Small contract electronics assemblers keep asking us for an SMT pick and place machine, and we have none to sell them. They run the machine themselves, mend it themselves and pay for every hour it stands still. It goes in a line: boards come in from the left at 900 mm, with 5 mm bare along both long edges and SMEMA signals. They run from 60 x 60 to 400 x 220 mm. It should carry eight parts a trip, from 0201 chips to QFPs of 10 g and 8 mm height, place within 0.06 mm, and manage 4,500 small parts an hour.

Customers already own tape feeders. These sit at 18 mm pitch and locate on two 7 mm pins, 27 and 81 mm above their table. We need 60 slots, and a full bank weighs about 500 N. Add room for two JEDEC trays (322.6 x 135.9 mm). The machine may take 1.9 m of the line and 1.7 m of depth with everything open, and their floors limit us to 1,700 kg. Supply is single-phase 220 V, 3 kW at most, and air at 6 bar. Opening anything that an operator opens in normal work must stop the motion. Somebody will lean on the keyboard, so allow 150 N there.

We'd build 200 a year and sell at about €45,000, so parts and labour should stay near €22,000. Remember what we are: a sheet-metal and machining shop. Our mill takes nothing longer than a metre, and there's no money for moulds.

## Design

**What has to move**

Something must travel between 60 feeder slots, a camera and any point of a 400 x 220 board. A head with one pick-up point over moving feeders would have to shuttle a 51 kg bank. At 9.8 m/s² that takes 500 N for each change of slot. A moving beam and head come to about 41 kg, an estimate to be weighed, and serve every slot. So feeders and board stand still, and one gantry moves.

A single row of 60 slots spans 59 x 18 = 1,062 mm and needs a beam of about 1.4 m, which our mill can't take. Two banks of 35 slots, front and rear, need only 630 mm of X travel and a 970 mm beam. A second gantry would raise the speed, but it doubles the dearest parts, and the price rules it out.

**A bed flatter than we can machine**

The two Y guides stand 904 mm apart and must lie in one plane. An iron bed of 1.37 x 1.2 m is beyond our mill. I buy a granite bed, 120 mm thick, with bonded threads; it weighs about 480 kg. At 200 mm it would weigh 800 kg and take the machine from 1,500 to 1,820 kg, over the limit. It rests on a welded frame of 80 x 80 x 8 tube.

Four sand-cast iron pedestals, all from one simple pattern, stand on the granite and carry two steel risers, 177 x 70 mm in section. With all 41 kg at the middle of one riser, the sag is 402 x 860³ / (48 x 210,000 x 5.06 million) = 0.005 mm. Flat bar, ground to size, needs no milling; at 1,010 mm its holes, like the deck's, must be drilled in a jig.

**Speed without screws to wear out**

I aim for 1.2 m/s in Y and 1.5 m/s in X. A ball screw of 20 mm lead would turn at 3,600 rpm on each side, and its nuts would be the customer's to replace. Linear motors have no wearing drive parts. Iron-core ones serve the price better than ironless ones; in return their pull loads the guides, which must be checked against the suppliers' data.

Y has two motors of 200 N, one on each riser so that the beam isn't pushed from one end. They give 400 / 41 = 9.8 m/s², and 22 m/s² at peak. X has one, which gives 200 / 12 = 17 m/s² to a head of about 12 kg. Y runs on size 20 guides, X on size 15.

The beam is a hollow 6063 extrusion, 90 x 156 mm. Its second moment is about 15 million mm⁴, so the head bends it by 118 x 904³ / (48 x 69,000 x 15 million) = 0.002 mm. Heat matters more: 5 K lengthens 250 mm of aluminium by 0.03 mm, half of our tolerance. The head therefore carries two cameras that find the board's own marks.

**Eight nozzles at the feeders' pitch**

At 18 mm pitch the head can pick from eight neighbouring feeders in one stroke. At 36 mm the row and the head would grow by 126 mm, and at the same travel the beam with them, to 1,096 mm: again too long for us.

Each nozzle needs its own turn motor, and the motors are 20 mm wide. Every second one therefore sits 102 mm higher and drives through a hollow spindle. A 10 g part, 20 mm square, has 0.7 x 10⁻⁶ kg m² of inertia. Tripled for holder, sleeve and rotor, reaching 42 rad/s in 20 ms takes 0.004 N m, against 0.015 rated.

For lifting, a stepper of 0.18 N m on a 32 mm per turn belt pulls 2π x 0.18 / 0.032 = 35 N. A tension spring pulls the slide up with 4 to 11 N against its weight of 2.2 N, so it rises when power fails. That saves eight brakes.

Below, a sprung plunger of 5.99 mm runs in a 6 mm bore, guided over 19 mm. The tip can stray 0.005 x (1 + 2 x 27 / 19) = 0.019 mm. A 5 mm nozzle at 0.8 bar holds 1.57 N; a 10 g part needs 0.39 N at 3 g upward.

A camera bar behind the nozzles sees parts up to 8 mm across and 2.5 mm high through a sliding mirror. Larger or taller ones pass over a fixed camera.

**Holding a board by 5 mm**

Three belt zones let one board wait, one be filled and one leave. A change takes 553 mm / 300 mm/s = 1.8 s. The belt runs from 0.5 to 3.5 mm off the rail, and a thin strip beside it, ending at 4.9 mm, lifts the board against a lip that reaches 4.5 mm over it. A 20 mm air cylinder gives 0.6 x 314 = 188 N, of which the lift plate's weight takes 41 N and its return spring some more.

The rear rail moves from 50 to 250 mm on two belt-linked lead screws, which lock themselves. The rails are 1,650 mm long, so they are laser cut and drilled in a jig.

**Feeder tables and trays**

Alone, the 18 mm feeder table, 14 mm under its grooves, would sag about 0.6 mm between its feet under 500 N. The locating plate screwed along it is 100 mm high and brings that to a few hundredths. Both are milled from 6061 and left bare. Feeders slide on them daily, so their wear is to be tested. The trays lie behind the board.

**Guards that fit the aisle**

A side-hinged door as wide as the bay would sweep 780 mm before each face: 2.76 m in all. Hoods hinged on the roof need 1.55 m as both swing, and 1.52 m once they are open. They are tinted acrylic, bent hot over a simple form, on folded steel frames. The other covers are laser-cut and folded sheet, so no cover needs a mould.

Beside the outermost slots (790 - 35 x 18) / 2 = 80 mm of the bay would stand open at each end, enough for an arm. A folded end cover, screwed to the side housing, leaves 5 mm there.

Each hood has two coded switches. They stop the gantry's drives at once, and cut the power of all electric axes 0.2 s later. From full speed at peak force the gantry runs on 1.2² / (2 x 22) = 0.033 m.

**Cables that travel**

One drag chain runs beside the left riser and a second on the beam. Each nozzle's tube and leads arch from the slide to the head's front and roll with the stroke.

**Assembly and repair**

The order is frame, electrical panels, granite and deck, conveyor, feeders and stations, risers, gantry, head, covers. The coils come down on bare seats. Once the guides hold them, they are pushed aside and the last magnet tracks go in, so nobody fights the magnets.

The head is built and leak-tested on the bench, and comes off with four M5 screws once its leads and drag chain are free. Nozzles sit on magnets. Side covers hang on keyholes and lift off over the conveyor; each door has six screws. Guides, bearings, belts and motors are catalogue parts.

**Check against the brief**

- Boards: met, 50 x 50 to 460 x 250 mm, belts at 900 mm, SMEMA sockets, at most 5.0 mm of edge used, with the clamp strip's play.
- Eight parts a trip: met from 0201 chips to parts 12 mm square, whose corners sweep 12 x 1.41 = 17 mm of the 18 mm pitch. Two changers on the deck hold eight nozzles of every size; one alone, with 24 pockets and eight of them kept free, would hold only four of each spare size. Missed for larger parts: QFPs 20 mm wide fit only on every second nozzle, so I ask the buyer whether four of them a trip will do.
- 8 mm height: met. An 8 mm part clears the lips by 8 mm. 10 g: met for lifting. Sideways, peak force brings 0.01 x 43 = 0.43 N, which takes a friction of 0.3 at the nozzle: to be tested, and heavy parts moved more gently if they slip.
- 0201 chips: a 0.2 mm nozzle is provided; to be tested.
- 0.06 mm: to be tested.
- 4,500 an hour: to be tested. Two moves of 0.4 s, one shared pick and eight placements at 0.3 s each make 3.5 s, or 8,200 an hour. Picking one by one gives 5,100.
- Slots: met, 70 at 18 mm on the given pins. The outermost are reached by only five nozzles.
- 500 N a bank: met for strength. Even at the table's front edge it brings 250 x 124 / 2,160 = 14 MPa at each foot, and 6061-T6 bears 240. The feeders' weight lies ahead of the table's feet and twists it a little, so pick-up accuracy with a full bank is to be tested. Two trays: met, in pockets of 323.2 x 136.5 mm.
- Length: met, 1,669 of 1,900 mm. The monitor overhangs the conveyor's end by 19 mm.
- Depth: met by the machine alone, 1.55 of 1.7 m with both hoods in mid-swing. Feeders in both banks may reach (1,700 - 645) / 2 = 527 mm out from their locating plates; the customers' are to be measured.
- Mass: estimated at 1,500 kg, or about 1,600 kg with both banks full. Only 6% is left to 1,700 kg, so it must be weighed before release.
- 220 V: met, single-phase for drives, supplies and monitor. 3 kW: to be tested. Peak motor output and both supplies add up to 2.5 kW before losses.
- 6 bar air: met for the lift, whose 188 N is reckoned at it; the ejectors' data must show 0.8 bar of vacuum from it.
- Stop on opening: provided on the hoods by all four switches; to be tested. Missed where a feeder is pulled out under a shut hood. The hoods have no locks.
- 150 N on the keyboard shelf: met in front of the column, 57 MPa at the bend, where its S235 bears 235. To be tested at the right front corner, which lies 145 mm past the bend's end; if it yields, that end needs a bracket.
- €22,000: not costed; quotes for 200 a year must settle it. One gantry, iron-core motors, steppers and springs in the head, and covers without moulds serve it.

Weak spots: a full-speed crash in Y brings about 40 J, all that its two shock absorbers can take, and with the head at one end of the beam the nearer one gets more than its half, so larger ones must go in. Nozzles turn with their plungers by friction only, so the heaviest parts may have to turn more slowly; where they slip is to be measured. Board support pins must be taken off by hand before the rails close in. The rear bay's guard comes off when feeders stand there; in either bank, empty slots then leave an opening under the hood and need blanking. An arm perhaps fits over low feeders, and a hand passes from the reels' recess into the side housings, through the 41 to 61 mm between the granite and the tables or end covers. With the rear guard on, an arm also reaches up from the recess into the bay, through the 600 - 465 = 135 mm between guard and table. Through the conveyor's windows, 94 mm high, it meets the head after about 270 mm; ISO 13857 asks for 850. None of these can stay: before release every empty slot must get a blank, the windows a guard that lets only boards through and the other gaps fixed covers, and taking out a blank or a feeder must stop the motion. Still to be worked out are a switch for every slot that the safety relay can trust, and covers that suit the customers' feeders and let the banks' leads through.

I haven't drawn the blanks, their stop, the windows' guard or the covers for these last gaps yet, so the model below lacks them.

design.py (build123d, millimetres) builds the pieces and their assembly, and ends with product, the parts list, where each made piece names the folder of its shop programs. Part 1 of 5:

FILE: design.py
"""SMT pick and place machine: an eight-nozzle gantry on linear motors, over a three-zone conveyor."""

import math
from contextlib import contextmanager

from build123d import *


UP, DOWN, FRONT, BACK, LEFT, RIGHT = (0, 0, 1), (0, 0, -1), (0, -1, 0), (0, 1, 0), (-1, 0, 0), (1, 0, 0)
CUT = Mode.SUBTRACT
PITCH = {2: 0.4, 2.5: 0.45, 3: 0.5, 4: 0.7, 5: 0.8, 6: 1, 8: 1.25, 10: 1.5, 12: 1.75, 24: 3}
TAP_DRILL = {2: 1.6, 2.5: 2.05, 3: 2.5, 4: 3.3, 5: 4.2, 6: 5, 8: 6.8, 10: 8.5, 12: 10.2, 24: 21}
CLEARANCE = {2: 2.4, 2.5: 2.9, 3: 3.4, 4: 4.5, 5: 5.5, 6: 6.6, 8: 9, 10: 11, 12: 13.5}
COUNTERBORE = {2: 4.2, 3: 6.2, 4: 8, 5: 9.5, 6: 11, 8: 14}
CLINCH = {3: (4.2, 6.3, 1.5), 4: (5.4, 7.9, 2), 5: (6.4, 8.7, 2), 6: (8.7, 11, 4)}  # shank, body, height
LEAD_IN, PRESS = 0.4, 0.01  # chamfer at a bore's mouth; by how much a seat is smaller than its bearing
SLOT_PLAY = (2, 0.02)  # of a dowel in its slot, along and across


def both(half, about=0):
    return (about - half, about + half)


def row(count, pitch, about=0):
    return [about + (k - (count - 1) / 2) * pitch for k in range(count)]


def grid(first, second):
    return [(a, b) for a in first for b in second]


def square(side):
    return grid(both(side / 2), both(side / 2))


def around(centres, pattern):
    return [(a + u, b + v) for a, b in centres for u, v in pattern]


def mirrored(points):
    return [(side * a, b) for side in (-1, 1) for a, b in points]


def flipped(points):
    return [(b, a) for a, b in points]


# ---- Body
WIDTH, BAY, ROOF, SKIRT, RECESS = 1370, 790, 1400, 140, 180
DEPTH = 1200
SKIN = 1.5
COLUMN = (WIDTH - BAY) / 2
COLUMN_X = (BAY + COLUMN) / 2
RECESS_Y = DEPTH / 2 - RECESS
DECK_TOP, DECK, BED = 750, 19, 120  # the deck is ground from 20 plate
BED_TOP = DECK_TOP - DECK
BED_BOTTOM = BED_TOP - BED

# ---- Welded frame
TUBE, TUBE_WALL, TUBE_CORNER, VENT = 80, 8, 12, 6  # EN 10210; the wall carries the covers' threads
PAD, FLOOR_T = (276, 192, 15), 2
PAD_Y, BED_BOLT_Y, CROSS_Y = 496, 460, 160
FRAME_TOP = BED_BOTTOM - PAD[2]
POST_OFFSET = COLUMN / 2 - SKIN - TUBE / 2
POST_Y = DEPTH / 2 - SKIN - TUBE / 2
RAIL_LEVELS = (SKIRT + TUBE / 2, FRAME_TOP - TUBE / 2)
PLINTH, PLINTH_X = (245, 160, 30), 538
FOOT_X, FOOT_Y, FOOT_PAD, FOOT_THREAD = 582, 500, 100, 24
GLAND_HOLES = grid(both(300), [330])  # mains and air
CABLE_HOLES, CABLE_HOLE = mirrored([(COLUMN_X, 200)]), 100  # through bed and deck
DECK_SIZE, DECK_NOTCH, DECK_REAR = (1290, 1120), 850, 460  # it ends ahead of the rear pedestals
DECK_EARTH, FLOOR_EARTH, DOOR_EARTH, SURROUND_EARTH = (610, 110), (240, -300), (300, -110), (352, -150)
TOWER_EARTH, COVER_EARTH, SILL_EARTH = (485, 830), (330, 880), (260, 790)
CABLE_CLAMPS, CLAMP_SCREW = grid((440, 462), [-450]) + grid((-440, -462), [410]), 10  # for the feeder banks' leads
DECK_BOLTS = grid(both(630), (-520, -60, 400)) + grid(row(3, 210), (-390, -150, 90, 390))

# ---- Covers
PANEL_RETURN, PANEL_SCREW_X, PANEL_SCREW_Z = 20, 90, (183, 666)
POST_SCREW_Z = (240, 480)  # cheeks and side panels
SIDE_HALF = DEPTH / 2 - PANEL_RETURN - 1
SIDE_BED_SCREWS = grid(both(300), PANEL_SCREW_Z[1:])
SIDE_SCREWS = grid(both(POST_Y), POST_SCREW_Z) + SIDE_BED_SCREWS
FAN, FAN_PITCH, FAN_Z, SMEMA_AT = 120, 105, 370, (380, 420)
DOOR, DOOR_Z, DOOR_T = (725, 405), 372, 2
DOOR_SCREWS = grid(row(3, 353), both(193))
PULL, PULL_HOLE, PULLS = (100, 44), (91, 35), grid(both(228), [151])
TOWER_RETURN, TOWER_FLANGE, LIP = 70, 28, 35
SERVICE_HALF, SERVICE_TOP, SERVICE_LAP = 400, 1230, 25
TOWER_FEET, TOWER_SCREWS = (SERVICE_HALF + 30, DEPTH / 2 - 60), grid([COLUMN / 2 - 17], (-520, -450, 450, 520))
GUARD, GUARD_Z, GUARD_FIXING = (880, 324), 896, grid([BAY / 2 + 30 - COLUMN_X], (770, 1000))  # closes the rear bay's face while no feeders stand there; the way up from the recess still needs a cover
SILL_SCREWS, SERVICE_SCREWS, SERVICE_KEYHOLES = [grid(both(SERVICE_HALF + 13), levels) for levels in ((755, 800), (870, 1050), [1225])]
SERVICE_NUTS, SERVICE_HANDLES, KEYHOLE = SILL_SCREWS + SERVICE_SCREWS + SERVICE_KEYHOLES, grid(both(250), [1080]), (6, 11, 10)  # slot, eye, drop
TUNNEL_Y, TUNNEL_Z = (-222, 165), (838, 932)  # the conveyor's window ends over 100 behind the moving rail (ISO 13854)
HINGE_Y, HINGE_Z, HINGE_X = -350, ROOF + 5, 260
HINGE_SCREWS = grid(both(15), [17])  # of one leaf, from the pin
ROOF_SCREWS = grid(row(3, 290), [ROOF - 20])
HOOD_WIDTH, HOOD_BOTTOM, HOOD_T, HOOD_BEND = 782, 1062, 5, 15
HOOD_FRAME_T, HOOD_OPEN, HOOD_LEG_Y = 2.5, 70, -565
HOOD_SCREWS, WAVE_WASHER = grid(row(3, 340), [-555]), (5.3, 10, 0.5)  # the washers follow the acrylic as it creeps
HANDLE, HANDLE_Z, HANDLE_PITCH = (130, 22), 1139, 110
STRUT_X, STRUT_LOW, STRUT_HIGH = 382, (-551, 1125), (-490, 1365)
STRUT_SHUT = math.dist(STRUT_LOW, STRUT_HIGH)
STRUT_OPEN = math.dist(STRUT_LOW, list((Vector(STRUT_HIGH) - (HINGE_Y, HINGE_Z)).rotate(Axis.Z, -HOOD_OPEN) + (HINGE_Y, HINGE_Z))[:2])
STRUT_PISTON = (STRUT_SHUT - 28, STRUT_SHUT - 18)
BUFFER_D, BUFFER_LENGTH = 16, 15
HOOD_REST = (HOOD_LEG_Y + BUFFER_D / 2, 1090)
HOOD_STOP, HOOD_STOP_X, HOOD_STOP_SCREWS = (30, 40, 18), 320, grid([0], (14, 31))  # spares the struts the blow at the top of the swing
SWITCH_AT, SWITCH_SCREWS, MAGNET_AT = (-575, 1047), grid([0], both(9)), (-579, 1073)  # 5 apart with the hood shut
END_COVER, END_COVER_SCREWS = (75, 138, 269), grid([-565], (840, 985))  # beside the outermost feeders; it reaches back over either table

# ---- Console
BUTTON_Z, BUTTON_X, BUTTON_HOLE, ISOLATOR_Z = 1116, 63, 22.5, 903  # IEC 60947 22 mm devices
ISOLATOR, ISOLATOR_LEADS = (50, 54, 60), both(12)
USB_SCREWS = grid(both(14), [0])
MONITOR, MONITOR_X, MONITOR_Z, MONITOR_STAND_OFF = (448, 312, 45), 620, 1340, 45
VESA = square(100)  # VESA 100, M4
MONITOR_ARM_T, MONITOR_ARM_SCREWS = 5, grid((-160, -100), (-45, 35))
SHELF, SHELF_X, SHELF_Z, SHELF_SLOPE, SHELF_T, SHELF_LIP = (430, 160), 609, 1026, 10, 3, 15
SHELF_SCREWS = grid(row(4, 76, COLUMN_X - SHELF_X), [14])
SHELF_BACKING = (278, 10, 56)  # spans the column behind the shelf
GROMMETS = {"Grommet": ((0, 1058), (24, 12)), "Monitor grommet": ((70, 1240), (48, 24))}  # place and hole: USB-A passes one, IEC C13 and VGA the other
KEYBOARD, MOUSE_PAD = (305, 135, 13), (112, 140, 2)

# ---- Linear guides: rail width, height, hole pitch, screw and its bore; block width, length, height, hole grid, screw
GUIDE = {
    20: dict(rail=(20, 17.5), pitch=60, screw=5, bore=6, sink=8.5, block=(44, 77.5, 30), holes=(32, 36), thread=5, deep=6),  # HGH20CA
    15: dict(rail=(15, 15), pitch=60, screw=4, bore=4.5, sink=5.3, block=(34, 61.4, 28), holes=(26, 26), thread=4, deep=5),  # HGH15CA
    7: dict(rail=(7, 4.8), pitch=15, screw=2, bore=2.4, sink=2.3, block=(17, 30.8, 8), holes=(12, 13), thread=2, deep=2.5),  # MGN7H
}
BLOCK_HOLES = {size: grid(both(g["holes"][0] / 2), both(g["holes"][1] / 2)) for size, g in GUIDE.items()}

# ---- Linear motors, scales and sensors, the same on X and Y
TRACK, TRACK_BACK, MAGNET_PITCH, COIL, MOTOR_HEIGHT = (80, 288, 8), 4, 24, (77, 146, 31), 40
TRACKS, TRACK_SCREWS, COIL_SCREWS = row(3, TRACK[1]), grid(both(35), row(6, 2 * MAGNET_PITCH)), grid(both(24), row(3, 48))
TRACK_HOLES = around(grid([0], TRACKS), TRACK_SCREWS)
SCALE, READ_HEAD, READ_SCREWS = (10, 800, 1.5), (12, 36, 28), grid([0], both(12))
SENSOR_SCREWS, FLAG_SCREWS, FLAG_REACH, FLAG_STAND_OFF = grid(both(9.5), [-8]), both(8), 43, 6
BUFFER_BLOCK, BUFFER_FOOT, BUFFER_HEIGHT, BUFFER_SCREWS = (52, 40), 12, 46, grid(both(18), both(12))
# A shock absorber takes 20 J. Run into at full speed and peak force, the head brings 19 J to one, the gantry 40 J to two
SHOCK_D, SHOCK_PITCH, SHOCK_BODY, SHOCK_CAP, SHOCK_STROKE, OVERTRAVEL = 14, 1.5, 65, (12, 4), 12, 4
CHAIN_WIDTH, CHAIN_MIDDLE, CHAIN_LINK, CHAIN_SCREWS = 56, 12, 25, grid([-10], both(16))

# ---- Y axis. Places across a riser or saddle count outward from its rail
Y_TRAVEL, Y_FRONT, NOZZLE_Y = 680, -380, -270  # of the nozzle row
BEAM_BEHIND = 125  # the beam's middle, behind the nozzles
Y_MIDDLE = Y_FRONT + Y_TRAVEL / 2 + BEAM_BEHIND
Y_RAIL_X, Y_RAIL_HOLES, Y_BLOCK = 452, 17, 85
Y_RAIL_PINS = grid([GUIDE[20]["rail"][0] / 2 + 3], row(5, 240))  # the right rail lies against these; the left is run in with the gantry
RISER_TOP, RISER, RISER_LENGTH, RISER_SPAN = 1015, 70, 1010, (-14, 163)
TRACK_X, SCALE_X, RISER_EARTH = 85, 152, (150, -485)
PEDESTAL, PEDESTALS, PEDESTAL_DOWEL = (160, 90, RISER_TOP - RISER - BED_TOP), grid([84], both(430)), (10, 24)  # they stand on the granite
PEDESTAL_BOLTS, PEDESTAL_FLANGE, PEDESTAL_WEB = grid(both(52), both(26)), 22, 16
RISER_BOLTS, BED_PEDESTALS = around(PEDESTALS, PEDESTAL_BOLTS), mirrored(around([(Y_RAIL_X, Y_MIDDLE)], PEDESTALS))
SADDLE_T, SADDLE_HALF, SADDLE_WAIST, SADDLE_SPAN = 25, 120, 80, (-24, RISER_SPAN[1] + FLAG_STAND_OFF)
SADDLE_Z = RISER_TOP + GUIDE[20]["block"][2]
Y_BUFFER, Y_SHOCK = 480, Y_TRAVEL / 2 + SADDLE_WAIST + OVERTRAVEL  # block and tip
Y_SENSORS = (-Y_TRAVEL / 2 - 17, -Y_TRAVEL / 2 + 30, Y_TRAVEL / 2 + 17)  # limit, home, limit
BEAM_BOLTS, BEAM_DOWELS = grid((-12, 20), both(22)), grid([4], both(24))
Y_CHAIN_X, Y_CHAIN_RADIUS, TRAY_TOP, TRAY_SCREWS = 198, 70, -13, grid((0, 225, 450), [-45])
Y_CHAIN_BEND, TRAY_EARTH = Y_TRAVEL / 2 + 35, (40, -40)
Y_CHAIN_NUTS, Y_ARM_TOP = around([(Y_CHAIN_X, 0)], flipped(CHAIN_SCREWS)), RISER_TOP + TRAY_TOP + 2 * Y_CHAIN_RADIUS - SADDLE_Z - SADDLE_T
Y_ARM_SCREWS, BRACKET_T, SADDLE_EARTH = grid([140], both(25)), 2, (34, -90)

# ---- X axis. Heights count from the beam's middle
X_TRAVEL, HEAD_X = 630, 22
BEAM, BEAM_WALL, BEAM_FACE = (970, 90, 156), 8, 14
BEAM_Z = SADDLE_Z + SADDLE_T + BEAM[2] / 2
CHANNEL, CHANNEL_DEPTH, SCALE_Z, SCALE_STEP = 42, MOTOR_HEIGHT - GUIDE[15]["block"][2], 49, 2
X_RAIL_Z, X_RAIL_HOLES, X_BLOCK, X_SHOULDER = 64, 15, 60, 3  # the lower rail lies on the shoulder
X_RAIL_THREADS, RAIL_THREAD_POSITION = grid(row(X_RAIL_HOLES, GUIDE[15]["pitch"]), both(X_RAIL_Z)), 0.2  # the rail's bores leave its screws only 0.5
CARRIAGE, CARRIAGE_WAIST, CARRIAGE_EAR = (204, 12, BEAM[2] + 2 * FLAG_STAND_OFF), 82, 52
X_BLOCK_SINK = 4.4  # counterbores to DIN 974-1: the screws end short of the bottom of the blocks' threads
X_BUFFER, X_SHOCK = 464, X_TRAVEL / 2 + CARRIAGE[0] / 2 + OVERTRAVEL  # block and tip; with the absorber pressed home, the head clears the riser by 3
X_SENSORS, X_SENSOR_Y = (-X_TRAVEL / 2 - 17, -X_TRAVEL / 2 + 30, X_TRAVEL / 2 + 17), -34
X_CHAIN_Y, X_CHAIN_BEND = 13, X_TRAVEL / 2 + 45
HEAD_BOLTS, HEAD_DOWELS = grid(both(94), both(40)), grid(both(94), [0])

# ---- Head. Its origin is the middle of the row of nozzle tips, all raised
FEEDER_PITCH, NOZZLE_Z, Z_TRAVEL, CUSHION = 18, 932, 50, 4.5
NOZZLES = row(8, FEEDER_PITCH)
PLATE_Y, PLATE_T, PLATE_HALF, PLATE_Z = 30, 10, 84, (30, 396)
AXIS_Z = BEAM_Z - NOZZLE_Z
Z_RAIL_Z, Z_RAIL_HOLES, Z_BLOCK_Z, Z_SENSOR_Z, Z_LEAD_Z = 111.5, 6, 137, 50, 37
Z_RAIL_SCREWS = [row(Z_RAIL_HOLES, GUIDE[7]["pitch"])[k] for k in (0, 2, 5)]
Z_RIB, SLIDE_LIP = (3, 1, 73), (0.7, 2, 20)  # each rail lies against a rib of the plate, each slide with a lip against its block
Z_STOPS = grid(row(4, 2 * FEEDER_PITCH), both(Z_TRAVEL / 2 + 20, Z_BLOCK_Z - Z_TRAVEL / 2))  # screw heads that catch two blocks each, 1 past the stroke
IDLER_Z, Z_MOTOR_Z = 195, (329, 369)  # for belts of 300 and 380
Z_PULLEY_TEETH, BELT_PITCH, BELT_BACK, BELT_Y = 16, 2, 0.7, (22, 28)
Z_PULLEY_D = 9.6
SLIDE_Y, SLIDE_HALF, SLIDE_Z, SHELF_PLATE, SHELF_LEVEL = (14, 22), 7.8, (70, 176), 4, (70, 172)
SLIDE_FLAG = 5  # the spine's toe, which trips the Z sensor before the tip comes down to the mirror
TAIL_X, TAIL_BACK, JAW_Z, JAW_SCREW = (0.5, Z_PULLEY_D / 2 + BELT_BACK), 18, (255, 269), (17.5, 262)
JAW_SQUEEZE, JAW_GROOVE = 0.1, (1.2, 0.8)  # the grooves take the belt's teeth
SPRING_X, SPRING_Y, SPRING_PINS, PIN_D = -3, 16, (184, 290), 2
RETURN_SPRING = dict(wire=0.6, outer=5, active_coils=110, free_length=74, fitted_length=SPRING_PINS[1] - SPRING_PINS[0] - PIN_D)  # 4 to 11 N, on a slide of 2.2 N
NOZZLE_DISC, NOZZLE_SEAT, NOZZLE_TOP = (12, 14), 16, 22
NOZZLE_TIPS = {  # bore and tip; what 0.8 bar of vacuum holds three times over at 3 g
    "Fine nozzle": (0.2, 0.4),  # 0201 chips, 0.02 g
    "Nozzle": (0.35, 0.7),  # 0402 and 0603, 0.06 g
    "Small nozzle": (0.8, 1.6),  # 0805, 1206 and SOT, 0.3 g
    "Medium nozzle": (2, 2.8),  # SO and QFN, 2 g
    "Wide nozzle": (5, 5.8),  # QFP and BGA, 13 g
}
PLUNGER_D, PLUNGER_LENGTH, AIR_BORE, KEY_Z, MAGNET = 5.99, 30, 2, 41.5, (4, 2)  # ground to suit its holder: the tip keeps within 0.02
KEYWAYS = {1: PIN_D + 0.01, -1: PIN_D + 0.1}  # side and width: the close one turns the plunger, and both pins stop it squarely
HOLDER_D, HOLDER_Z, HOLDER_BORE, SPRING_SEAT, SHAFT_END, SHAFT_D = 12, (27, 68), 6, 56, 58, 5
# 3.1 to 6 N: vacuum draws the plunger up with 2.3 N, which leaves 0.8 to 3.7 N to place with
CUSHION_SPRING = dict(wire=0.5, outer=5.7, active_coils=7, free_length=15, fitted_length=SPRING_SEAT - NOZZLE_SEAT - PLUNGER_LENGTH)
SLEEVE_LENGTH, SPINDLE_LENGTH = 20, SHELF_LEVEL[1] - SHELF_LEVEL[0]
CHEEK_T, CHEEK_FRONT, CHEEK_SCREW_Z, FRONT_T, FRONT_SCREW_Z = 10, -40, (76, 150, 290), 3, (146, 262, 386)
FLYING_SCREWS, X_ARM_SCREWS = grid(both(54), [PLATE_Y + PLATE_T / 2]), grid((-9, 27), [PLATE_Y + PLATE_T / 2])
FLYING_HALF, LENS_Y, LENS_Z, MIRROR_Y, MIRROR_HEIGHT, MIRROR_RODS = 78, 36, -8, (20, 30.5), 10, both(74)
MIRROR_STROKE = MIRROR_Y[0] + MIRROR_HEIGHT / 2
X_ARM_T, X_ARM_STEP, X_ARM_DROP, HEAD_EARTH = 3, 92, 15, (9, 56)  # the drop leaves 25 over the chain
FIDUCIAL_AT, FIDUCIAL_SCREWS = (-10, 0), grid([0], (40, 56))
EJECTORS, EJECTOR, EJECTOR_SCREWS = grid(both(37), [106]), (64, 32, 56), [(-27, -22), (27, 22)]
DRIVER_AT, DRIVER, DRIVER_SCREWS = (-5, 334), (66, 20, 120), [(-25, -55), (25, 55)]
IO_BOARD, IO_SCREWS, HEAD_BOARD_Z, BOARD_T, STANDOFF = (120, 70), grid(both(55), both(30)), 330, 1.6, 10
IO_PLUGS, PLUG_HEIGHT = grid(row(5, 20), both(28)), 7  # JST XH: four poles for supply and bus, six for sensors and valves

# ---- Stepper motors: frame, length, pilot, hole square, screw, shaft length
STEPPER = {20: (20, 42, 15, 16, 2, 16), 35: (35, 48, 22, 26, 3, 20), 42: (42, 40, 22, 31, 3, 24)}

# ---- Conveyor. A rail's origin is the middle of its inner face, at the top of the belts
BELT_LEVEL, FRONT_RAIL_Y, BOARD_WIDTH = 900, -200, (50, 250)  # SMEMA line, 900 high
CONVEYOR, RAIL_T, RAIL_Z, RAIL_MOUTH = 1650, 10, (-51, 4), (10, 3)  # IPC-SMEMA-9851: a lead-in of 3, and 5 of the board's edge at most are covered
ZONES, ZONE_HALF, PULLEY_D, EDGE_BELT = row(3, 553), 255, 32, (0.5, 3.5, 1)
PULLEY_Z = -PULLEY_D / 2 - EDGE_BELT[2]
DRIVEN_ENDS = [ZONES[0] + ZONE_HALF, ZONES[1] + ZONE_HALF, ZONES[2] - ZONE_HALF]
IDLE_ENDS = [2 * zone - end for zone, end in zip(ZONES, DRIVEN_ENDS)]
BRIDGES = grid(both(ZONES[2] / 2), [-5])
PULLEY_FACE, PULLEY_FLANGE, PULLEY_HUB = (0.3, 3.7), (33.4, 4.7), (14, 12)
SUPPORT, SUPPORT_SCREWS = (440, 3, 10), grid(both(150), [-6])
LIP_BAR, LIP_SLOPE, LIP_SCREWS = (510, 6, 12), 25, grid((-200, -70, 70, 200), [-RAIL_T / 2])
LIP_TOE, LIP_RAMP = (4.5, 2.5), (15, 3)  # the toe over the board stays under the nozzles' collars, and its ends turn up for a bowed board
STRIP, STRIP_TOP, STRIP_BUSHES, STROKE = (430, 1.2, 59), -5.5, grid(both(100), (-24, -44)), 10  # two rows of bushes keep the thin strip upright
BUSH, STRIP_BUSH = ((10, 3.7), (6, 2.2)), ((10, 3.6), (6, STRIP[1] + 0.2))  # collar and neck
GUARD_X, GUARD_SCREWS, GUARD_SENSOR = 800, grid(both(10), [-RAIL_T / 2]), (0, 15)  # the sensors look up at the board from under it
STOP_AT, STOP_SCREWS, STOP_PLATE_T, STOP_SENSOR = (243, 22), grid((226, 256), [-RAIL_T / 2]), 5, (226, 13)
STOP_PIN, STOP_GUIDE, STOP_SPACER, STOP_STROKE = (8, 34), (13, 51), 15, 20  # raised, the pin stands 5 over the belts
CYLINDER, CYLINDER_ROD, CYLINDER_NOSE, NOSE_PITCH = (12, 56), 30, 8, 1  # pen cylinder of bore 10, nose M8 x 1
SCREW_X, SCREW_HEIGHT, SCREW_LEAD, STAND_T, STAND_HEIGHT = 380, 65, 3, 20, 134
STAND_FEET, STAND_SCREWS = both(36), grid(both(14), [122])
STAND_FOOT, PINNED_FOOT, STAND_DOWELS = (45, 15), (58, 15), both(49)  # half width and height; the width screws' stands are dowelled
REAR_BEARING_Y, WIDTH_PULLEY_Y, WIDTH_MOTOR_Y, WIDTH_PULLEY_D = 125, 147, 202, 18.6
WIDTH_GUIDE_X, WIDTH_GUIDE_Y, WIDTH_GUIDE_HOLES, CARRIER_T, NUT_SCREWS = -50, -20, 5, 40, square(23)
WIDTH_SENSOR = (SCREW_X, 90)  # looks up at the carrier: home, at the widest
LIFT_Y, LIFT_HEIGHT, LIFT_PLATE = -75, 80, (430, 246, 5)  # steel, for the support pins' magnets
LIFT_CYLINDER, LIFT_FEET, LIFT_POSTS, LIFT_POST_D = 36, square(52), grid(both(150), both(85)), 16  # the posts carry the clamp's moment
BUSHING, BUSHING_FLANGE, BUSHING_SCREWS = (28, 70), (37, 6), square(27)  # LMK16L
SUPPORT_PINS = grid(both(70), both(40))  # set by hand to suit the board, and taken off before the rails close in

# ---- Feeder banks. The origin is the foot of the locating plate's face
BANK_Y, BANK_Z, FEEDERS = (-360, 285), 790, row(35, FEEDER_PITCH)
TABLE, TABLE_FRONT, GROOVE = (786, 200, 18), -180, (6, 4)
LOCATOR, LOCATOR_PINS, LOCATOR_SLOT = (644, 16, 100), (27, 81), (8, 27)
LOCATOR_SCREWS, LOCATOR_DOWELS = [grid(places, [LOCATOR[1] / 2]) for places in (row(5, 8 * FEEDER_PITCH), both(12 * FEEDER_PITCH))]
BANK_FEET, BANK_FOOT_BOLTS = grid(both(360), [-18]), grid([0], both(22))
SOCKET_BOARD, SOCKET_Y, SOCKET_SCREWS, SPACER = (640, 30), -165, grid(row(7, 102), [9]), 3
SOCKET_PLUG, BUS_PLUG = (-291, 7), (-255, 7)  # supply and bus

# ---- Stations on the deck
PILLAR, PILLAR_AF = 130, 19
TRAY, TRAY_CORNER, TRAY_KEY, TRAY_PLAY = (322.6, 135.9, 7.62), 2.54, 3, 0.6  # JEDEC Publication 95 matrix tray, with its chamfer at pin 1
TRAY_TABLE, TRAY_Y, TRAY_X, TRAY_SEAT = (680, 148, 8), 193, 168, 2
TRAY_PILLARS = grid(both(250), (-16, 49))
CHANGER, CHANGERS, CHANGER_PILLARS = (236, 72, 16), [(-190, -301), (240, -301)], [(-90, 24), (80, 0)]  # the right one is turned end for end
CHANGER_FEET = around(CHANGERS[:1], CHANGER_PILLARS) + around(CHANGERS[1:], [(-x, -y) for x, y in CHANGER_PILLARS])
POCKET_ROWS = row(3, 22)
POCKETS, SHUTTER_BUSHES, CHANGER_EAR = grid(NOZZLES, POCKET_ROWS), grid([90], both(22)), (-CHANGER[0] / 2, 8 - CHANGER[0] / 2)
STORED_NOZZLES = [  # rows of eight in each changer; the left one's empty row is for the nozzles that the head wears, the right one's is spare
    {"Small nozzle": POCKET_ROWS[1], "Fine nozzle": POCKET_ROWS[2]},
    {"Medium nozzle": POCKET_ROWS[1], "Wide nozzle": POCKET_ROWS[2]},
]
BIN, BIN_WALL, BIN_SOCKET, BIN_AT = (60, 50, 18), 2, (22.4, PILLAR_AF + 0.3, 8), (82, -305)  # just ahead of the nozzles' home
CAMERA_Y, CAMERA, CAMERA_Z, CAMERA_STAND = -278, (29, 42), 12, 100
CAMERA_SCREWS, SHADE_SCREWS = grid(both(10), [CAMERA_Z + 21]), grid(both(15), [CAMERA[0] / 2 + STAND_T / 2])
SHADE, SHADE_FLOOR, LIGHT_BOARD, LIGHT_SCREWS, LENS_HOLE, LIGHT_PLUG = (86, 28), 9, 72, square(62), 36, (-31, 0)

# ---- Electrical panels. The origin is the middle of the face
PANEL, PANEL_Z, PANEL_WAY_X = (760, 430, 2), sum(RAIL_LEVELS) / 2, 342
PANEL_WAY, PANEL_WAYS = (50, 200, 20), grid(both(PANEL_WAY_X), [0])  # for cables
PANEL_SCREWS = grid(both(360), both(RAIL_LEVELS[1] - PANEL_Z))
SERVO, SERVOS, SERVO_SCREWS = (60, 165, 160), grid(row(3, 80, -196), [55]), grid([0], both(87))
CABINET_DRIVER, CABINET_BOARD, FILTER_AT, FILTER_SCREWS = (-40, 90), (110, 100), (270, 90), grid([0], both(56))
DIN_LENGTH, DIN_Z, DIN_SCREWS, EARTH_STUD = 600, -120, grid(row(3, 280), [0]), (40, -30)  # EN 60715, 35 x 7.5
DIN_DEVICES = {  # places, width, depth, height
    "Supply 48 V": ([-215], 86, 128, 125), "Supply 24 V": ([-120], 63, 114, 125), "Terminal block": ([-5], 124, 48, 56),
    "Safety relay": ([90], 45, 114, 99), "Contactor": ([142, 192], 45, 86, 77), "Breaker": ([245], 36, 72, 85),
}
PC, PC_AT, PC_SCREWS = (260, 90, 200), (-150, 20), grid(both(138), both(70))
AIR_UNIT_AT, AIR_UNIT_SCREWS, VALVES_AT, VALVE_SCREWS = (260, 20), grid(both(30), [62]), (110, 60), grid(both(48), [0])
VALVE_PORTS, FLOW_CONTROL = grid(row(4, 20), [-14]), (10, 34)  # M5 outlets, each with a throttle for either way


# ---------------------------------------------------------------- Features
HOLES = []  # the holes and threads of the piece that was built last


def spot(way, level, a, b):
    """The point (a, b) on the face that is square to way and lies at level."""
    return (level, a, b) if way[0] else (a, level, b) if way[1] else (a, b, level)


def seats(way, level, points):
    return [Location(Plane(spot(way, level, *point), z_dir=way)) for point in points]


def block(xs, ys, zs, mode=Mode.ADD):
    with Locations((sum(xs) / 2, sum(ys) / 2, sum(zs) / 2)):
        Box(abs(xs[1] - xs[0]), abs(ys[1] - ys[0]), abs(zs[1] - zs[0]), mode=mode)


def boss(way, level, points, d, height, mode=Mode.ADD):
    with Locations(*seats(way, level, points)):
        Cylinder(d / 2, height, align=(Align.CENTER, Align.CENTER, Align.MIN), mode=mode)


def outline(points, radius=0, corners=None):
    """A polygon; the corners listed, or else all, are rounded."""
    with BuildSketch(mode=Mode.PRIVATE) as sketch:
        Polygon(*points, align=None)
        if radius:
            wanted = [Vector(points[k]) for k in corners or range(len(points))]
            fillet([v for v in sketch.vertices() if any((Vector(v) - w).length < 1e-6 for w in wanted)], radius)
    return sketch.sketch


def rounded(width, height, radius, centres=((0, 0),)):
    with BuildSketch(mode=Mode.PRIVATE) as sketch:
        with Locations(*centres):
            if 2 * radius < min(width, height):
                RectangleRounded(width, height, radius)
            else:
                SlotOverall(max(width, height), min(width, height), rotation=90 * (height > width))
    return sketch.sketch


def bent(path, t, radius=None):
    """The section of a sheet t thick that lies to the left of path, with bends of that inner radius."""
    path, radius = [Vector(p) for p in path], radius or t
    normals = [Vector(0, 0, 1).cross(b - a).normalized() for a, b in zip(path, path[1:])]
    pairs = list(zip(normals[:1] + normals, normals + normals[-1:]))
    other = [p + (m + n) * (t / (1 + m.dot(n))) for p, (m, n) in zip(path, pairs)]
    with BuildSketch(mode=Mode.PRIVATE) as sketch:
        Polygon(*path, *other[::-1], align=None)
        for p, q, (m, n) in list(zip(path, other, pairs))[1:-1]:
            outer, inner = (p, q) if m.cross(n).Z > 0 else (q, p)
            fillet(sketch.vertices().sort_by_distance(outer)[0], radius + t)
            fillet(sketch.vertices().sort_by_distance(inner)[0], radius)
    return sketch.sketch


def prism(sketch, axis, span, mode=Mode.ADD):
    """Extrudes a sketch over span along "x" (drawn in y, z), "y" (in x, z) or "z" (in x, y)."""
    plane = {"x": Plane.YZ.offset(min(span)), "y": Plane.XZ.offset(-max(span)), "z": Plane.XY.offset(min(span))}[axis]
    extrude(plane * sketch, amount=abs(span[1] - span[0]), dir=plane.z_dir, mode=mode)


def turned(profile):
    """A body of revolution about z, from (diameter, z) points."""
    with BuildPart(mode=Mode.PRIVATE) as body:
        with BuildSketch(Plane.XZ):
            Polygon(*[(d / 2, z) for d, z in profile], align=None)
        revolve(axis=Axis.Z)
    return body.part


def hole(way, level, points, profile, **record):
    """Sinks a hole of (diameter, depth) points into a face."""
    cutter = turned([(0, 0), *[(d, -depth) for d, depth in profile], *([(0, -profile[-1][1])] if profile[-1][0] else [])])
    with Locations(*seats(way, level, points)):
        add(cutter, mode=CUT)
    HOLES.extend(dict(record, at=spot(way, level, *point), way=way) for point in points)


def drilled(way, level, points, d, depth):
    hole(way, level, points, [(d, 0), (d, depth)], d=d, depth=depth)


def cleared(way, level, points, screw, depth):
    drilled(way, level, points, CLEARANCE[screw], depth)


def roomy(way, level, points, screw, depth):
    """Holes with 1 of play all round, for what is screwed to a weldment or spans two parts."""
    drilled(way, level, points, screw + 2, depth)


def counterbored(way, level, points, screw, depth, sink, bore=None):
    d, wide = bore or CLEARANCE[screw], COUNTERBORE[screw]
    hole(way, level, points, [(wide, 0), (wide, sink), (d, sink), (d, depth)], d=d, depth=depth, counterbore=(wide, sink))


def countersunk(way, level, points, screw, depth):
    d, wide = CLEARANCE[screw], round(2.24 * screw + 0.1, 1)  # ISO 10642
    hole(way, level, points, [(wide, 0), (d, (wide - d) / 2), (d, depth)], d=d, depth=depth, countersink=wide)


def reamed(way, level, points, d, depth, blind=False):
    wide = d + 2 * min(LEAD_IN, d / 10)
    point = [(0, depth + 0.3 * d)] * blind
    hole(way, level, points, [(wide, 0), (d, (wide - d) / 2), (d, depth), *point], d=d, depth=depth, blind=blind, ream=True, countersink=wide)


def dowel_holes(way, level, points, d, length):
    """Blind holes for half of a dowel's length, with 2 to spare."""
    reamed(way, level, points, d, length / 2 + 2, blind=True)


def dowel_slot(way, level, point, d, depth):
    """For the second dowel of a pair that lies along x: it sets the angle, and leaves their distance free."""
    face, length, width = Plane(spot(way, level, *point), x_dir=RIGHT, z_dir=way), d + SLOT_PLAY[0], d + SLOT_PLAY[1]
    extrude(face * rounded(length, width, width), amount=-depth, mode=CUT)
    extrude(face * rounded(length + 2 * LEAD_IN, width + 2 * LEAD_IN, width), amount=-LEAD_IN, taper=45, mode=CUT)


def bearing_seat(way, level, points, d, depth):
    hole(way, level, points, [(d + 2 * LEAD_IN, 0), (d, LEAD_IN), (d, depth)], d=d, depth=depth, seat=True)


def tapped(way, level, points, screw, depth, blind=False, pitch=None):
    """A blind thread is drilled three pitches deeper, and ends in the drill's point."""
    pitch, core = pitch or PITCH[screw], screw - pitch if pitch else TAP_DRILL[screw]
    deep = depth + 3 * pitch * blind
    below = [(core, depth), (core, deep), (0, deep + 0.3 * core)] if blind else []
    hole(way, level, points, [(screw, 0), (screw, depth), *below], d=core, depth=deep, blind=blind, thread=screw, pitch=pitch, thread_depth=depth)


def stud(way, level, point, d, length, pitch=None):
    """A male thread that stands out of a bought part."""
    boss(way, level, [point], d, length)
    HOLES.append(dict(at=spot(way, level, *point), way=way, thread=d, pitch=pitch or PITCH[d], thread_depth=-length))


def hexagon(across_flats):
    with BuildSketch(mode=Mode.PRIVATE) as sketch:
        RegularPolygon(across_flats / 2, 6, major_radius=False)
    return sketch.sketch


def ring(bore, outside, width):
    with BuildPart() as piece:
        boss(UP, 0, [(0, 0)], outside, width)
        boss(UP, 0, [(0, 0)], bore, width, CUT)
    return piece.part


CENTRE = [(0, 0)]


# ---------------------------------------------------------------- Frame, bed and deck
def frame_tube(axis, span):
    prism(rounded(TUBE, TUBE, TUBE_CORNER), axis, span)
    prism(rounded(TUBE - 2 * TUBE_WALL, TUBE - 2 * TUBE_WALL, TUBE_CORNER - TUBE_WALL), axis, span, CUT)


def make_frame_post():
    with BuildPart() as post:
        frame_tube("z", (0, FRAME_TOP - SKIRT))
        for way in (FRONT, BACK):  # both walls, so that one post serves front and rear
            tapped(way, way[1] * TUBE / 2, [(POST_OFFSET - PANEL_SCREW_X, PANEL_SCREW_Z[0] - SKIRT)], 8, TUBE_WALL)
        tapped(LEFT, -TUBE / 2, grid([0], [z - SKIRT for z in POST_SCREW_Z]), 5, TUBE_WALL)
    return post.part


def make_side_rail():
    with BuildPart() as rail:
        frame_tube("y", both(POST_Y - TUBE / 2))
        drilled(UP, TUBE / 2, CENTRE, VENT, TUBE_WALL)
    return rail.part


def make_frame_tie():
    with BuildPart() as tie:
        frame_tube("x", both(POST_OFFSET - TUBE / 2))
        drilled(DOWN, -TUBE / 2, CENTRE, VENT, TUBE_WALL)
    return tie.part


def make_cross_rail():
    with BuildPart() as rail:
        frame_tube("x", both(BAY / 2 + SKIN))
        tapped(FRONT, -TUBE / 2, [(x, 0) for x, z in PANEL_SCREWS if z > 0], 6, TUBE_WALL)
    return rail.part


def make_plinth():
    with BuildPart() as plinth:
        with BuildSketch():
            RectangleRounded(*PLINTH[:2], 5)
        extrude(amount=PLINTH[2])
        tapped(UP, PLINTH[2], [(FOOT_X - PLINTH_X, 0)], FOOT_THREAD, PLINTH[2])
    return plinth.part


def make_bed_pad():
    with BuildPart() as pad:
        with BuildSketch():
            RectangleRounded(*PAD[:2], 10)
        extrude(amount=PAD[2])
        cleared(UP, PAD[2], [(0, BED_BOLT_Y - PAD_Y)], 12, PAD[2])
    return pad.part


def make_floor_pan():
    with BuildPart() as pan:
        with BuildSketch():
            RectangleRounded(2 * (COLUMN_X + POST_OFFSET), 2 * RECESS_Y - 4, 5)
            with Locations(*grid(row(24, 16), (-300, 0, 300))):  # cooling air comes in here
                SlotOverall(120, 6, rotation=90, mode=CUT)
        extrude(amount=FLOOR_T)
        drilled(UP, FLOOR_T, GLAND_HOLES, 20.5, FLOOR_T)
        drilled(UP, FLOOR_T, [FLOOR_EARTH], 4, FLOOR_T)
    return pan.part


def make_levelling_foot():
    with BuildPart() as foot:
        add(turned([(0, 0), (FOOT_PAD, 0), (FOOT_PAD, 7), (84, 13), (44, 20), (0, 20)]))
        prism(hexagon(36), "z", (20, 38))
        stud(UP, 38, (0, 0), FOOT_THREAD, 122)
    return foot.part


def h_plan(width, depth, notch):
    """The plan of bed and deck: a recess for the feeder reels at front and rear."""
    with BuildSketch(mode=Mode.PRIVATE) as plan:
        Rectangle(width, depth)
        with Locations(*grid([0], both(DEPTH / 2))):
            RectangleRounded(notch, 2 * RECESS, 10, mode=CUT)
        with Locations(*CABLE_HOLES):
            Circle(CABLE_HOLE / 2, mode=CUT)
    return plan.sketch


def make_granite_bed():
    half_x, half_y = WIDTH / 2 - SKIN, DEPTH / 2 - SKIN
    with BuildPart() as bed:
        extrude(h_plan(2 * half_x, 2 * half_y, BAY + 2 * SKIN), amount=BED)
        chamfer([e for e in bed.edges().filter_by(Axis.Z) if abs(e.center().Y) > half_y - 1], 3)
        tapped(DOWN, 0, grid(both(COLUMN_X), both(BED_BOLT_Y)), 12, 30)
        tapped(UP, BED, DECK_BOLTS + around(BED_PEDESTALS, PEDESTAL_BOLTS), 12, 30)
        dowel_holes(UP, BED, BED_PEDESTALS, *PEDESTAL_DOWEL)
        tapped(UP, BED, mirrored(around([(COLUMN_X, 0)], TOWER_SCREWS)), 6, 18)
        for side in (-1, 1):
            tapped((0, side, 0), side * half_y, mirrored(grid(both(PANEL_SCREW_X, COLUMN_X), [PANEL_SCREW_Z[1] - BED_BOTTOM])), 8, 20)
            tapped((side, 0, 0), side * half_x, around([(0, -BED_BOTTOM)], SIDE_BED_SCREWS), 5, 14)
    return bed.part


def make_deck():
    screws = both(SCREW_X)
    banks = [(x, BANK_Y[0] + y) for x, y in around(BANK_FEET, BANK_FOOT_BOLTS)] + [(x, BANK_Y[1] - y) for x, y in around(BANK_FEET, BANK_FOOT_BOLTS)]
    stands = grid(screws, (FRONT_RAIL_Y - RAIL_T - STAND_T / 2, REAR_BEARING_Y + STAND_T / 2))
    stands += [(SCREW_X, WIDTH_MOTOR_Y - STAND_T / 2)]
    camera = (0, CAMERA_Y + SHADE_SCREWS[0][1])
    pillars = around([(0, TRAY_Y)], TRAY_PILLARS) + CHANGER_FEET + [BIN_AT]
    with BuildPart() as deck:
        extrude(h_plan(*DECK_SIZE, DECK_NOTCH), amount=DECK)
        block(both(WIDTH), (DECK_REAR, DEPTH), (0, DECK), CUT)
        prism(rounded(PEDESTAL[0] + 10, PEDESTAL[1] + 10, 5, [(x, y) for x, y in BED_PEDESTALS if y < DECK_REAR]), "z", (0, DECK), CUT)
        cleared(UP, DECK, DECK_BOLTS, 12, DECK)
        tapped(UP, DECK, banks, 8, DECK)
        tapped(UP, DECK, around([*stands, camera], grid(STAND_FEET, [0])) + pillars + around([(0, LIFT_Y)], LIFT_FEET), 6, DECK)
        dowel_holes(UP, DECK, around(stands, grid(STAND_DOWELS, [0])), 6, 20)
        tapped(UP, DECK, grid([x + WIDTH_GUIDE_X for x in screws], row(WIDTH_GUIDE_HOLES, GUIDE[15]["pitch"], WIDTH_GUIDE_Y)), 4, 12, blind=True)
        tapped(UP, DECK, [DECK_EARTH, *around(CABLE_CLAMPS, [(-CLAMP_SCREW, 0)])], 4, 12, blind=True)
        tapped(UP, DECK, around(around([(0, LIFT_Y)], LIFT_POSTS), BUSHING_SCREWS), 4, 12, blind=True)
        tapped(UP, DECK, [WIDTH_SENSOR], 3, 8, blind=True)
    return deck.part


# ---------------------------------------------------------------- Guides, linear motors and sensors; the guides and motors run along y
def rail_section(size, play=0.0):
    half, high = GUIDE[size]["rail"][0] / 2 + play, GUIDE[size]["rail"][1]
    side = [(half, 0), (half, 0.35 * high), (half - 0.06 * size, 0.45 * high), (half - 0.06 * size, 0.65 * high), (half, 0.75 * high), (half, high + play)]
    return outline(side + [(-x, z) for x, z in side[::-1]])


def guide_rail(size, holes, length):
    guide = GUIDE[size]
    with BuildPart() as rail:
        prism(rail_section(size), "y", both(length / 2))
        counterbored(UP, guide["rail"][1], grid([0], row(holes, guide["pitch"])), guide["screw"], guide["rail"][1], guide["sink"], guide["bore"])
    return rail.part


def guide_block(size):
    guide = GUIDE[size]
    (width, length, height), low = guide["block"], 0.25 * guide["rail"][1]
    with BuildPart() as carriage:
        block(both(width / 2), both(0.34 * length), (low, height))
        block(both(width / 2 - 0.5), both(length / 2), (low, height - 0.5))  # end caps with wipers
        prism(rail_section(size, 0.03), "y", both(length), CUT)
        tapped(UP, height, BLOCK_HOLES[size], guide["thread"], guide["deep"])
    return carriage.part


def make_y_rail():
    return guide_rail(20, Y_RAIL_HOLES, 1000)


def make_y_block():
    return guide_block(20)


def make_x_rail():
    return guide_rail(15, X_RAIL_HOLES, 880)


def make_x_block():
    return guide_block(15)


def make_width_rail():
    return guide_rail(15, WIDTH_GUIDE_HOLES, 280)


def make_width_block():
    return guide_block(15)


def make_z_rail():
    return guide_rail(7, Z_RAIL_HOLES, 85)


def make_z_block():
    return guide_block(7)


def make_magnet_track():
    with BuildPart() as track:
        block(both(TRACK[0] / 2), both(TRACK[1] / 2), (0, TRACK_BACK))
        with BuildSketch(Plane.XY.offset(TRACK_BACK)):
            with GridLocations(0, MAGNET_PITCH, 1, TRACK[1] // MAGNET_PITCH):
                Rectangle(58, 20)
        extrude(amount=TRACK[2] - TRACK_BACK)
        cleared(UP, TRACK_BACK, TRACK_SCREWS, 5, TRACK_BACK)
    return track.part


def make_motor_coil():
    with BuildPart() as coil:
        prism(rounded(*COIL[:2], 4), "z", (MOTOR_HEIGHT - COIL[2], MOTOR_HEIGHT))
        boss(BACK, COIL[1] / 2, [(0, 24)], 12, 6)  # cable outlet
        tapped(UP, MOTOR_HEIGHT, COIL_SCREWS, 5, 9)
    return coil.part


def make_scale_tape():
    with BuildPart() as tape:
        block(both(SCALE[0] / 2), both(SCALE[1] / 2), (0, SCALE[2]))
    return tape.part


def make_read_head():
    with BuildPart() as head:
        prism(rounded(*READ_HEAD[:2], 2), "z", (-READ_HEAD[2], 0))
        tapped(UP, 0, READ_SCREWS, 3, 7)
    return head.part


def make_slot_sensor():
    with BuildPart() as sensor:
        block(both(13), (-13, -3), (0, 4))
        block(both(5), (-16, 9), (0, 13))
        block(both(5), (0, 9), (4, 9.5), CUT)
        cleared(UP, 4, SENSOR_SCREWS, 3, 4)
    return sensor.part


def make_sensor_flag():
    with BuildPart() as flag:
        with BuildSketch():
            with Locations((0, (5 - FLAG_REACH) / 2)):
                RectangleRounded(30, FLAG_REACH + 5, 2)
        extrude(amount=SKIN)
        cleared(UP, SKIN, grid(FLAG_SCREWS, [0]), 3, SKIN)
    return flag.part


def upright(foot_half, foot_height, half, height):
    """The outline of a stand: a foot, and a post on it."""
    side = [(foot_half, 0), (foot_half, foot_height), (half, foot_height), (half, height)]
    with BuildSketch(mode=Mode.PRIVATE) as sketch:
        Polygon(*side, *[(-x, z) for x, z in side[::-1]], align=None)
        fillet([v for v in sketch.vertices() if v.Y > 0 and abs(abs(v.X) - half) < 1e-6], 3.5)
    return sketch.sketch


def make_buffer_block():
    (width, depth), post = BUFFER_BLOCK, SHOCK_D / 2 + 5
    with BuildPart() as stand:
        block(both(width / 2), both(depth / 2), (0, BUFFER_FOOT))
        block(both(post), both(depth / 2), (0, BUFFER_HEIGHT + post))
        cleared(DOWN, 0, BUFFER_SCREWS, 6, BUFFER_FOOT)
        tapped(FRONT, -depth / 2, [(0, BUFFER_HEIGHT)], SHOCK_D, depth, pitch=SHOCK_PITCH)
    return stand.part


def make_shock_absorber():
    cap, thick = SHOCK_CAP
    with BuildPart() as shock:  # from its tip along +z; the plunger moves inside the bought unit, and has no joint here
        add(turned(chamfered_bar(cap, thick)))
        boss(UP, thick, CENTRE, 4, SHOCK_STROKE)
        stud(UP, thick + SHOCK_STROKE, (0, 0), SHOCK_D, SHOCK_BODY, pitch=SHOCK_PITCH)
    return shock.part


def make_shock_nut():
    return lock_nut(SHOCK_D, SHOCK_PITCH, 19)


def make_buffer():
    with BuildPart() as buffer:
        boss(UP, 0, CENTRE, BUFFER_D, BUFFER_LENGTH)
        fillet(buffer.edges().sort_by(Axis.Z)[-1], 3)
        stud(DOWN, 0, (0, 0), 6, 10)
    return buffer.part


def make_chain_end():
    with BuildPart() as link:  # the chain leaves along +x
        block(both(20), both(CHAIN_WIDTH / 2), (0, 2 * CHAIN_MIDDLE))
        block(both(20), both(CHAIN_WIDTH / 2 - 3), (2, 2 * CHAIN_MIDDLE - 2), CUT)
        block((-20, 5), both(CHAIN_WIDTH / 2 - 3), (CHAIN_MIDDLE, 2 * CHAIN_MIDDLE), CUT)
        cleared(UP, 2, CHAIN_SCREWS, 4, 2)
    return link.part


def chain_links(bend):
    """The links between the fixed end link and the bend."""
    return [20 + CHAIN_LINK * (k + 0.5) for k in range(int((bend - 30) // CHAIN_LINK))]


def drag_chain(bend):
    links, high, inner = chain_links(bend), 2 * CHAIN_MIDDLE, CHAIN_WIDTH / 2 - 3
    span = (links[0] - CHAIN_LINK / 2, links[-1] + CHAIN_LINK / 2)
    with BuildPart() as chain:  # the run that lies flat; the links that bend and travel are bands among the cables
        prism(rounded(CHAIN_LINK - 1, high, 6, grid(links, [CHAIN_MIDDLE])), "y", both(CHAIN_WIDTH / 2))
        block(span, both(CHAIN_WIDTH / 2 - 1), (4, high - 4))
        block(span, both(inner), (2, high - 2), CUT)
    return chain.part


def make_y_chain():
    return drag_chain(Y_CHAIN_BEND)


def make_x_chain():
    return drag_chain(X_CHAIN_BEND)

# ---------------------------------------------------------------- Y axis
def pedestal_casting(stock):
    """Parted at y = 0, with that much stock on foot and top."""
    (width, depth, height), window = PEDESTAL, (PEDESTAL[0] - 3 * PEDESTAL_WEB) / 2 + 2
    with BuildPart() as casting:
        with BuildSketch(Plane.XZ):
            with Locations((0, height / 2)):
                RectangleRounded(width, height + 2 * stock, 3)
        extrude(amount=depth / 2, both=True, taper=1.5)
        for side in (-1, 1):
            with BuildSketch(Plane.XZ.offset(side * depth / 2)):
                with Locations(*grid(both((window + PEDESTAL_WEB) / 2), [height / 2])):
                    RectangleRounded(window, height - 2 * PEDESTAL_FLANGE, 9)
            extrude(amount=-side * (depth - PEDESTAL_WEB) / 2, taper=2, mode=CUT)
        fillet([e for e in casting.edges() if abs(abs(e.center().Y) - PEDESTAL_WEB / 2) < 1e-3], 5)
    return casting.part


def make_pedestal():
    with BuildPart() as pedestal:
        add(pedestal_casting(4))
        block(both(PEDESTAL[0]), both(PEDESTAL[1]), (0, PEDESTAL[2]), Mode.INTERSECT)
        cleared(UP, PEDESTAL[2], PEDESTAL_BOLTS, 12, PEDESTAL_FLANGE + 5)
        cleared(DOWN, 0, PEDESTAL_BOLTS, 12, PEDESTAL_FLANGE + 5)
        dowel_holes(UP, PEDESTAL[2], CENTRE, *PEDESTAL_DOWEL)
        dowel_holes(DOWN, 0, CENTRE, *PEDESTAL_DOWEL)
    return pedestal.part


def make_riser():
    with BuildPart() as riser:  # one piece serves both sides, turned end for end
        block(RISER_SPAN, both(RISER_LENGTH / 2), (-RISER, 0))
        cleared(UP, 0, RISER_BOLTS, 12, RISER)
        tapped(UP, 0, grid([0], row(Y_RAIL_HOLES, GUIDE[20]["pitch"])), 5, 14, blind=True)
        dowel_holes(DOWN, -RISER, PEDESTALS, *PEDESTAL_DOWEL)
        reamed(UP, 0, Y_RAIL_PINS, 6, 18, blind=True)
        tapped(UP, 0, around([(TRACK_X, 0)], TRACK_HOLES), 5, 11, blind=True)
        tapped(UP, 0, around(grid([TRACK_X], both(Y_BUFFER)), BUFFER_SCREWS), 6, 12, blind=True)
        tapped(UP, 0, [RISER_EARTH], 4, 11, blind=True)
        tapped(RIGHT, RISER_SPAN[1], around(grid(Y_SENSORS, [0]), SENSOR_SCREWS), 3, 8, blind=True)
        tapped(RIGHT, RISER_SPAN[1], TRAY_SCREWS, 5, 11, blind=True)
    return riser.part


def make_saddle():
    (inner, outer), pocket = SADDLE_SPAN, MOTOR_HEIGHT - GUIDE[20]["block"][2]
    side = [(inner, SADDLE_HALF), (30, SADDLE_HALF), (50, SADDLE_WAIST), (112, SADDLE_WAIST), (outer, 40)]
    with BuildPart() as saddle:
        prism(outline([(x, -y) for x, y in side] + side[::-1], 10), "z", (0, SADDLE_T))
        block(both(COIL[0] / 2 + 2.5, TRACK_X), both(SADDLE_HALF), (0, pocket), CUT)
        counterbored(UP, SADDLE_T, around(grid([0], both(Y_BLOCK)), BLOCK_HOLES[20]), 5, SADDLE_T, 10)
        counterbored(UP, SADDLE_T, around([(TRACK_X, 0)], COIL_SCREWS), 5, SADDLE_T - pocket, 6)
        counterbored(UP, SADDLE_T, around([(SCALE_X, 0)], READ_SCREWS), 3, SADDLE_T, 10)
        counterbored(DOWN, 0, BEAM_BOLTS, 6, SADDLE_T, 7)
        reamed(UP, SADDLE_T, BEAM_DOWELS, 6, SADDLE_T)
        tapped(UP, SADDLE_T, [*Y_ARM_SCREWS, SADDLE_EARTH], 4, 11, blind=True)
        tapped(RIGHT, outer, grid(FLAG_SCREWS, [FLAG_REACH + RISER_TOP + 2 - SADDLE_Z]), 3, 8, blind=True)
    return saddle.part


def make_chain_tray():
    face, edge = RISER_SPAN[1], Y_CHAIN_X + CHAIN_WIDTH / 2 + 3
    with BuildPart() as tray:
        prism(bent([(edge, TRAY_TOP), (face, TRAY_TOP), (face, -60)], BRACKET_T), "y", (-30, 480))
        cleared(RIGHT, face + BRACKET_T, TRAY_SCREWS, 5, BRACKET_T)
        drilled(UP, TRAY_TOP, Y_CHAIN_NUTS, CLINCH[4][0], BRACKET_T)
        drilled(RIGHT, face + BRACKET_T, [TRAY_EARTH], 4, BRACKET_T)
    return tray.part


def make_y_chain_arm():
    top = Y_ARM_TOP
    with BuildPart() as arm:
        prism(bent([(130, 0), (160, 0), (160, top - BRACKET_T), (Y_CHAIN_X + CHAIN_WIDTH / 2, top - BRACKET_T)], BRACKET_T), "y", both(33))
        cleared(UP, BRACKET_T, Y_ARM_SCREWS, 4, BRACKET_T)
        drilled(UP, top, Y_CHAIN_NUTS, CLINCH[4][0], BRACKET_T)
    return arm.part


# ---------------------------------------------------------------- X axis
def beam_section(stock=0.0):
    """Outline and voids of the extrusion in y and z, with that much stock on its foot and on all that faces the carriage."""
    front, back, top = -BEAM[1] / 2, BEAM[1] / 2, BEAM[2] / 2
    floor, step, inside = front + CHANNEL_DEPTH, SCALE_Z + 6.5, front + BEAM_FACE
    shoulder = -X_RAIL_Z - GUIDE[15]["rail"][0] / 2 + stock
    face = [(front, top), (front, step), (front + SCALE_STEP, step), (front + SCALE_STEP, CHANNEL), (floor, CHANNEL), (floor, -CHANNEL), (front, -CHANNEL),
            (front, shoulder), (front - X_SHOULDER, shoulder), (front - X_SHOULDER, -top - stock)]
    outside = [(back, -top - stock), (back, top), *around([(-stock, 0)], face)]
    voids = [[(floor + 10, way * BEAM_WALL / 2), (back - BEAM_WALL, way * BEAM_WALL / 2), (back - BEAM_WALL, way * (top - wall)),
              (inside, way * (top - wall)), (inside, way * (CHANNEL + 14)), (floor + 10, way * (CHANNEL + 4))] for way, wall in ((1, BEAM_WALL), (-1, BEAM_FACE))]
    return outside, voids


def make_beam():
    (outside, voids), front, top = beam_section(), -BEAM[1] / 2, BEAM[2] / 2
    with BuildPart() as beam:
        prism(outline(outside), "x", both(BEAM[0] / 2))
        for void in voids:
            prism(outline(void), "x", both(BEAM[0] / 2), CUT)
        tapped(FRONT, front, X_RAIL_THREADS, 4, 9, blind=True)
        tapped(FRONT, front + CHANNEL_DEPTH, flipped(TRACK_HOLES), 5, 10)
        tapped(FRONT, front + CHANNEL_DEPTH, around(grid(both(X_BUFFER), [0]), flipped(BUFFER_SCREWS)), 6, 10)
        tapped(DOWN, -top, mirrored(around([(Y_RAIL_X, 0)], BEAM_BOLTS)), 6, BEAM_FACE)
        reamed(DOWN, -top, mirrored(around([(Y_RAIL_X, 0)], BEAM_DOWELS)), 6, BEAM_FACE)
        tapped(UP, top, around(grid(X_SENSORS, [X_SENSOR_Y]), [(x, -y) for x, y in SENSOR_SCREWS]), 3, BEAM_WALL)
        tapped(UP, top, around([(0, X_CHAIN_Y)], CHAIN_SCREWS), 4, BEAM_WALL)
    return beam.part


def make_carriage():
    width, t, height = CARRIAGE
    side = [(CARRIAGE_WAIST, -height / 2), (CARRIAGE_WAIST, -CARRIAGE_EAR), (width / 2, -CARRIAGE_EAR), (width / 2, CARRIAGE_EAR), (CARRIAGE_WAIST, CARRIAGE_EAR), (CARRIAGE_WAIST, height / 2)]
    with BuildPart() as carriage:  # its ears meet the shock absorbers, and its corners pass the saddles
        prism(outline(side + [(-x, z) for x, z in side[::-1]], 8), "y", (0, t))
        counterbored(FRONT, 0, around(grid(both(X_BLOCK), both(X_RAIL_Z)), BLOCK_HOLES[15]), 4, t, X_BLOCK_SINK)
        counterbored(FRONT, 0, flipped(COIL_SCREWS), 5, t, 5.5)
        counterbored(FRONT, 0, around([(0, SCALE_Z)], flipped(READ_SCREWS)), 3, t, 5)
        tapped(FRONT, 0, HEAD_BOLTS, 5, t)
        reamed(FRONT, 0, HEAD_DOWELS, 6, t)
        tapped(UP, height / 2, grid(FLAG_SCREWS, [t / 2]), 3, 8, blind=True)
    return carriage.part


# ---------------------------------------------------------------- Motors, pulleys and belts
def stepper_case(size):
    frame, length, pilot, holes, screw, _ = STEPPER[size]
    with BuildPart() as case:  # the shaft points along +z
        block(both(frame / 2), both(frame / 2), (-length, 0))
        chamfer(case.edges().filter_by(Axis.Z), frame / 16)
        boss(UP, 0, CENTRE, pilot - 0.05, 1.5)
        boss(DOWN, 1.5, CENTRE, SHAFT_D + 0.1, length - 4.5, CUT)
        tapped(UP, 0, square(holes), screw, 1.5 * screw + 1)
        if size == 20:
            tapped(DOWN, -length, CENTRE, 5, 6)  # vacuum port, behind the shaft's seal
    return case.part


def stepper_shaft(size):
    length, out = STEPPER[size][1], STEPPER[size][5]
    with BuildPart() as shaft:
        boss(UP, 6.1 - length, CENTRE, SHAFT_D, length + out - 6.1)
        chamfer(shaft.edges().sort_by(Axis.Z)[-1], 0.3)
        block((SHAFT_D / 2 - 0.5, SHAFT_D), both(SHAFT_D), (3, out - 2.5), CUT)  # flat for the set screw
        if size == 20:
            boss(UP, -length, CENTRE, AIR_BORE, length + out, CUT)
    return shaft.part


def make_turn_motor():
    return stepper_case(20)


def make_turn_motor_shaft():
    return stepper_shaft(20)


def make_lift_motor():
    return stepper_case(35)


def make_lift_motor_shaft():
    return stepper_shaft(35)


def make_belt_motor():
    return stepper_case(42)


def make_belt_motor_shaft():
    return stepper_shaft(42)


def toothed_rim(d, teeth):
    """A 2GT rim for a 6 mm belt between two flanges, from z = 0 to 9."""
    add(turned([(0, 0), (d + 4, 0), (d + 4, 1), (d, 1), (d, 8), (d + 4, 8), (d + 4, 9), (0, 9)]))
    with BuildSketch(Plane.XY.offset(1), mode=Mode.PRIVATE) as gaps:
        with PolarLocations(d / 2, teeth):
            Rectangle(1.5, 1.1)
    extrude(Plane.XY.offset(1) * gaps.sketch_local, amount=7, mode=CUT)


def timing_pulley(d, teeth, bore, hub):
    with BuildPart() as pulley:
        toothed_rim(d, teeth)
        boss(DOWN, 0, CENTRE, hub, 7)
        drilled(UP, 9, CENTRE, bore, 16)
        tapped(RIGHT, hub / 2, [(0, -3.5)], 3, (hub - bore) / 2 + 0.6)
    return pulley.part


def make_z_pulley():
    return timing_pulley(Z_PULLEY_D, Z_PULLEY_TEETH, SHAFT_D, 13)
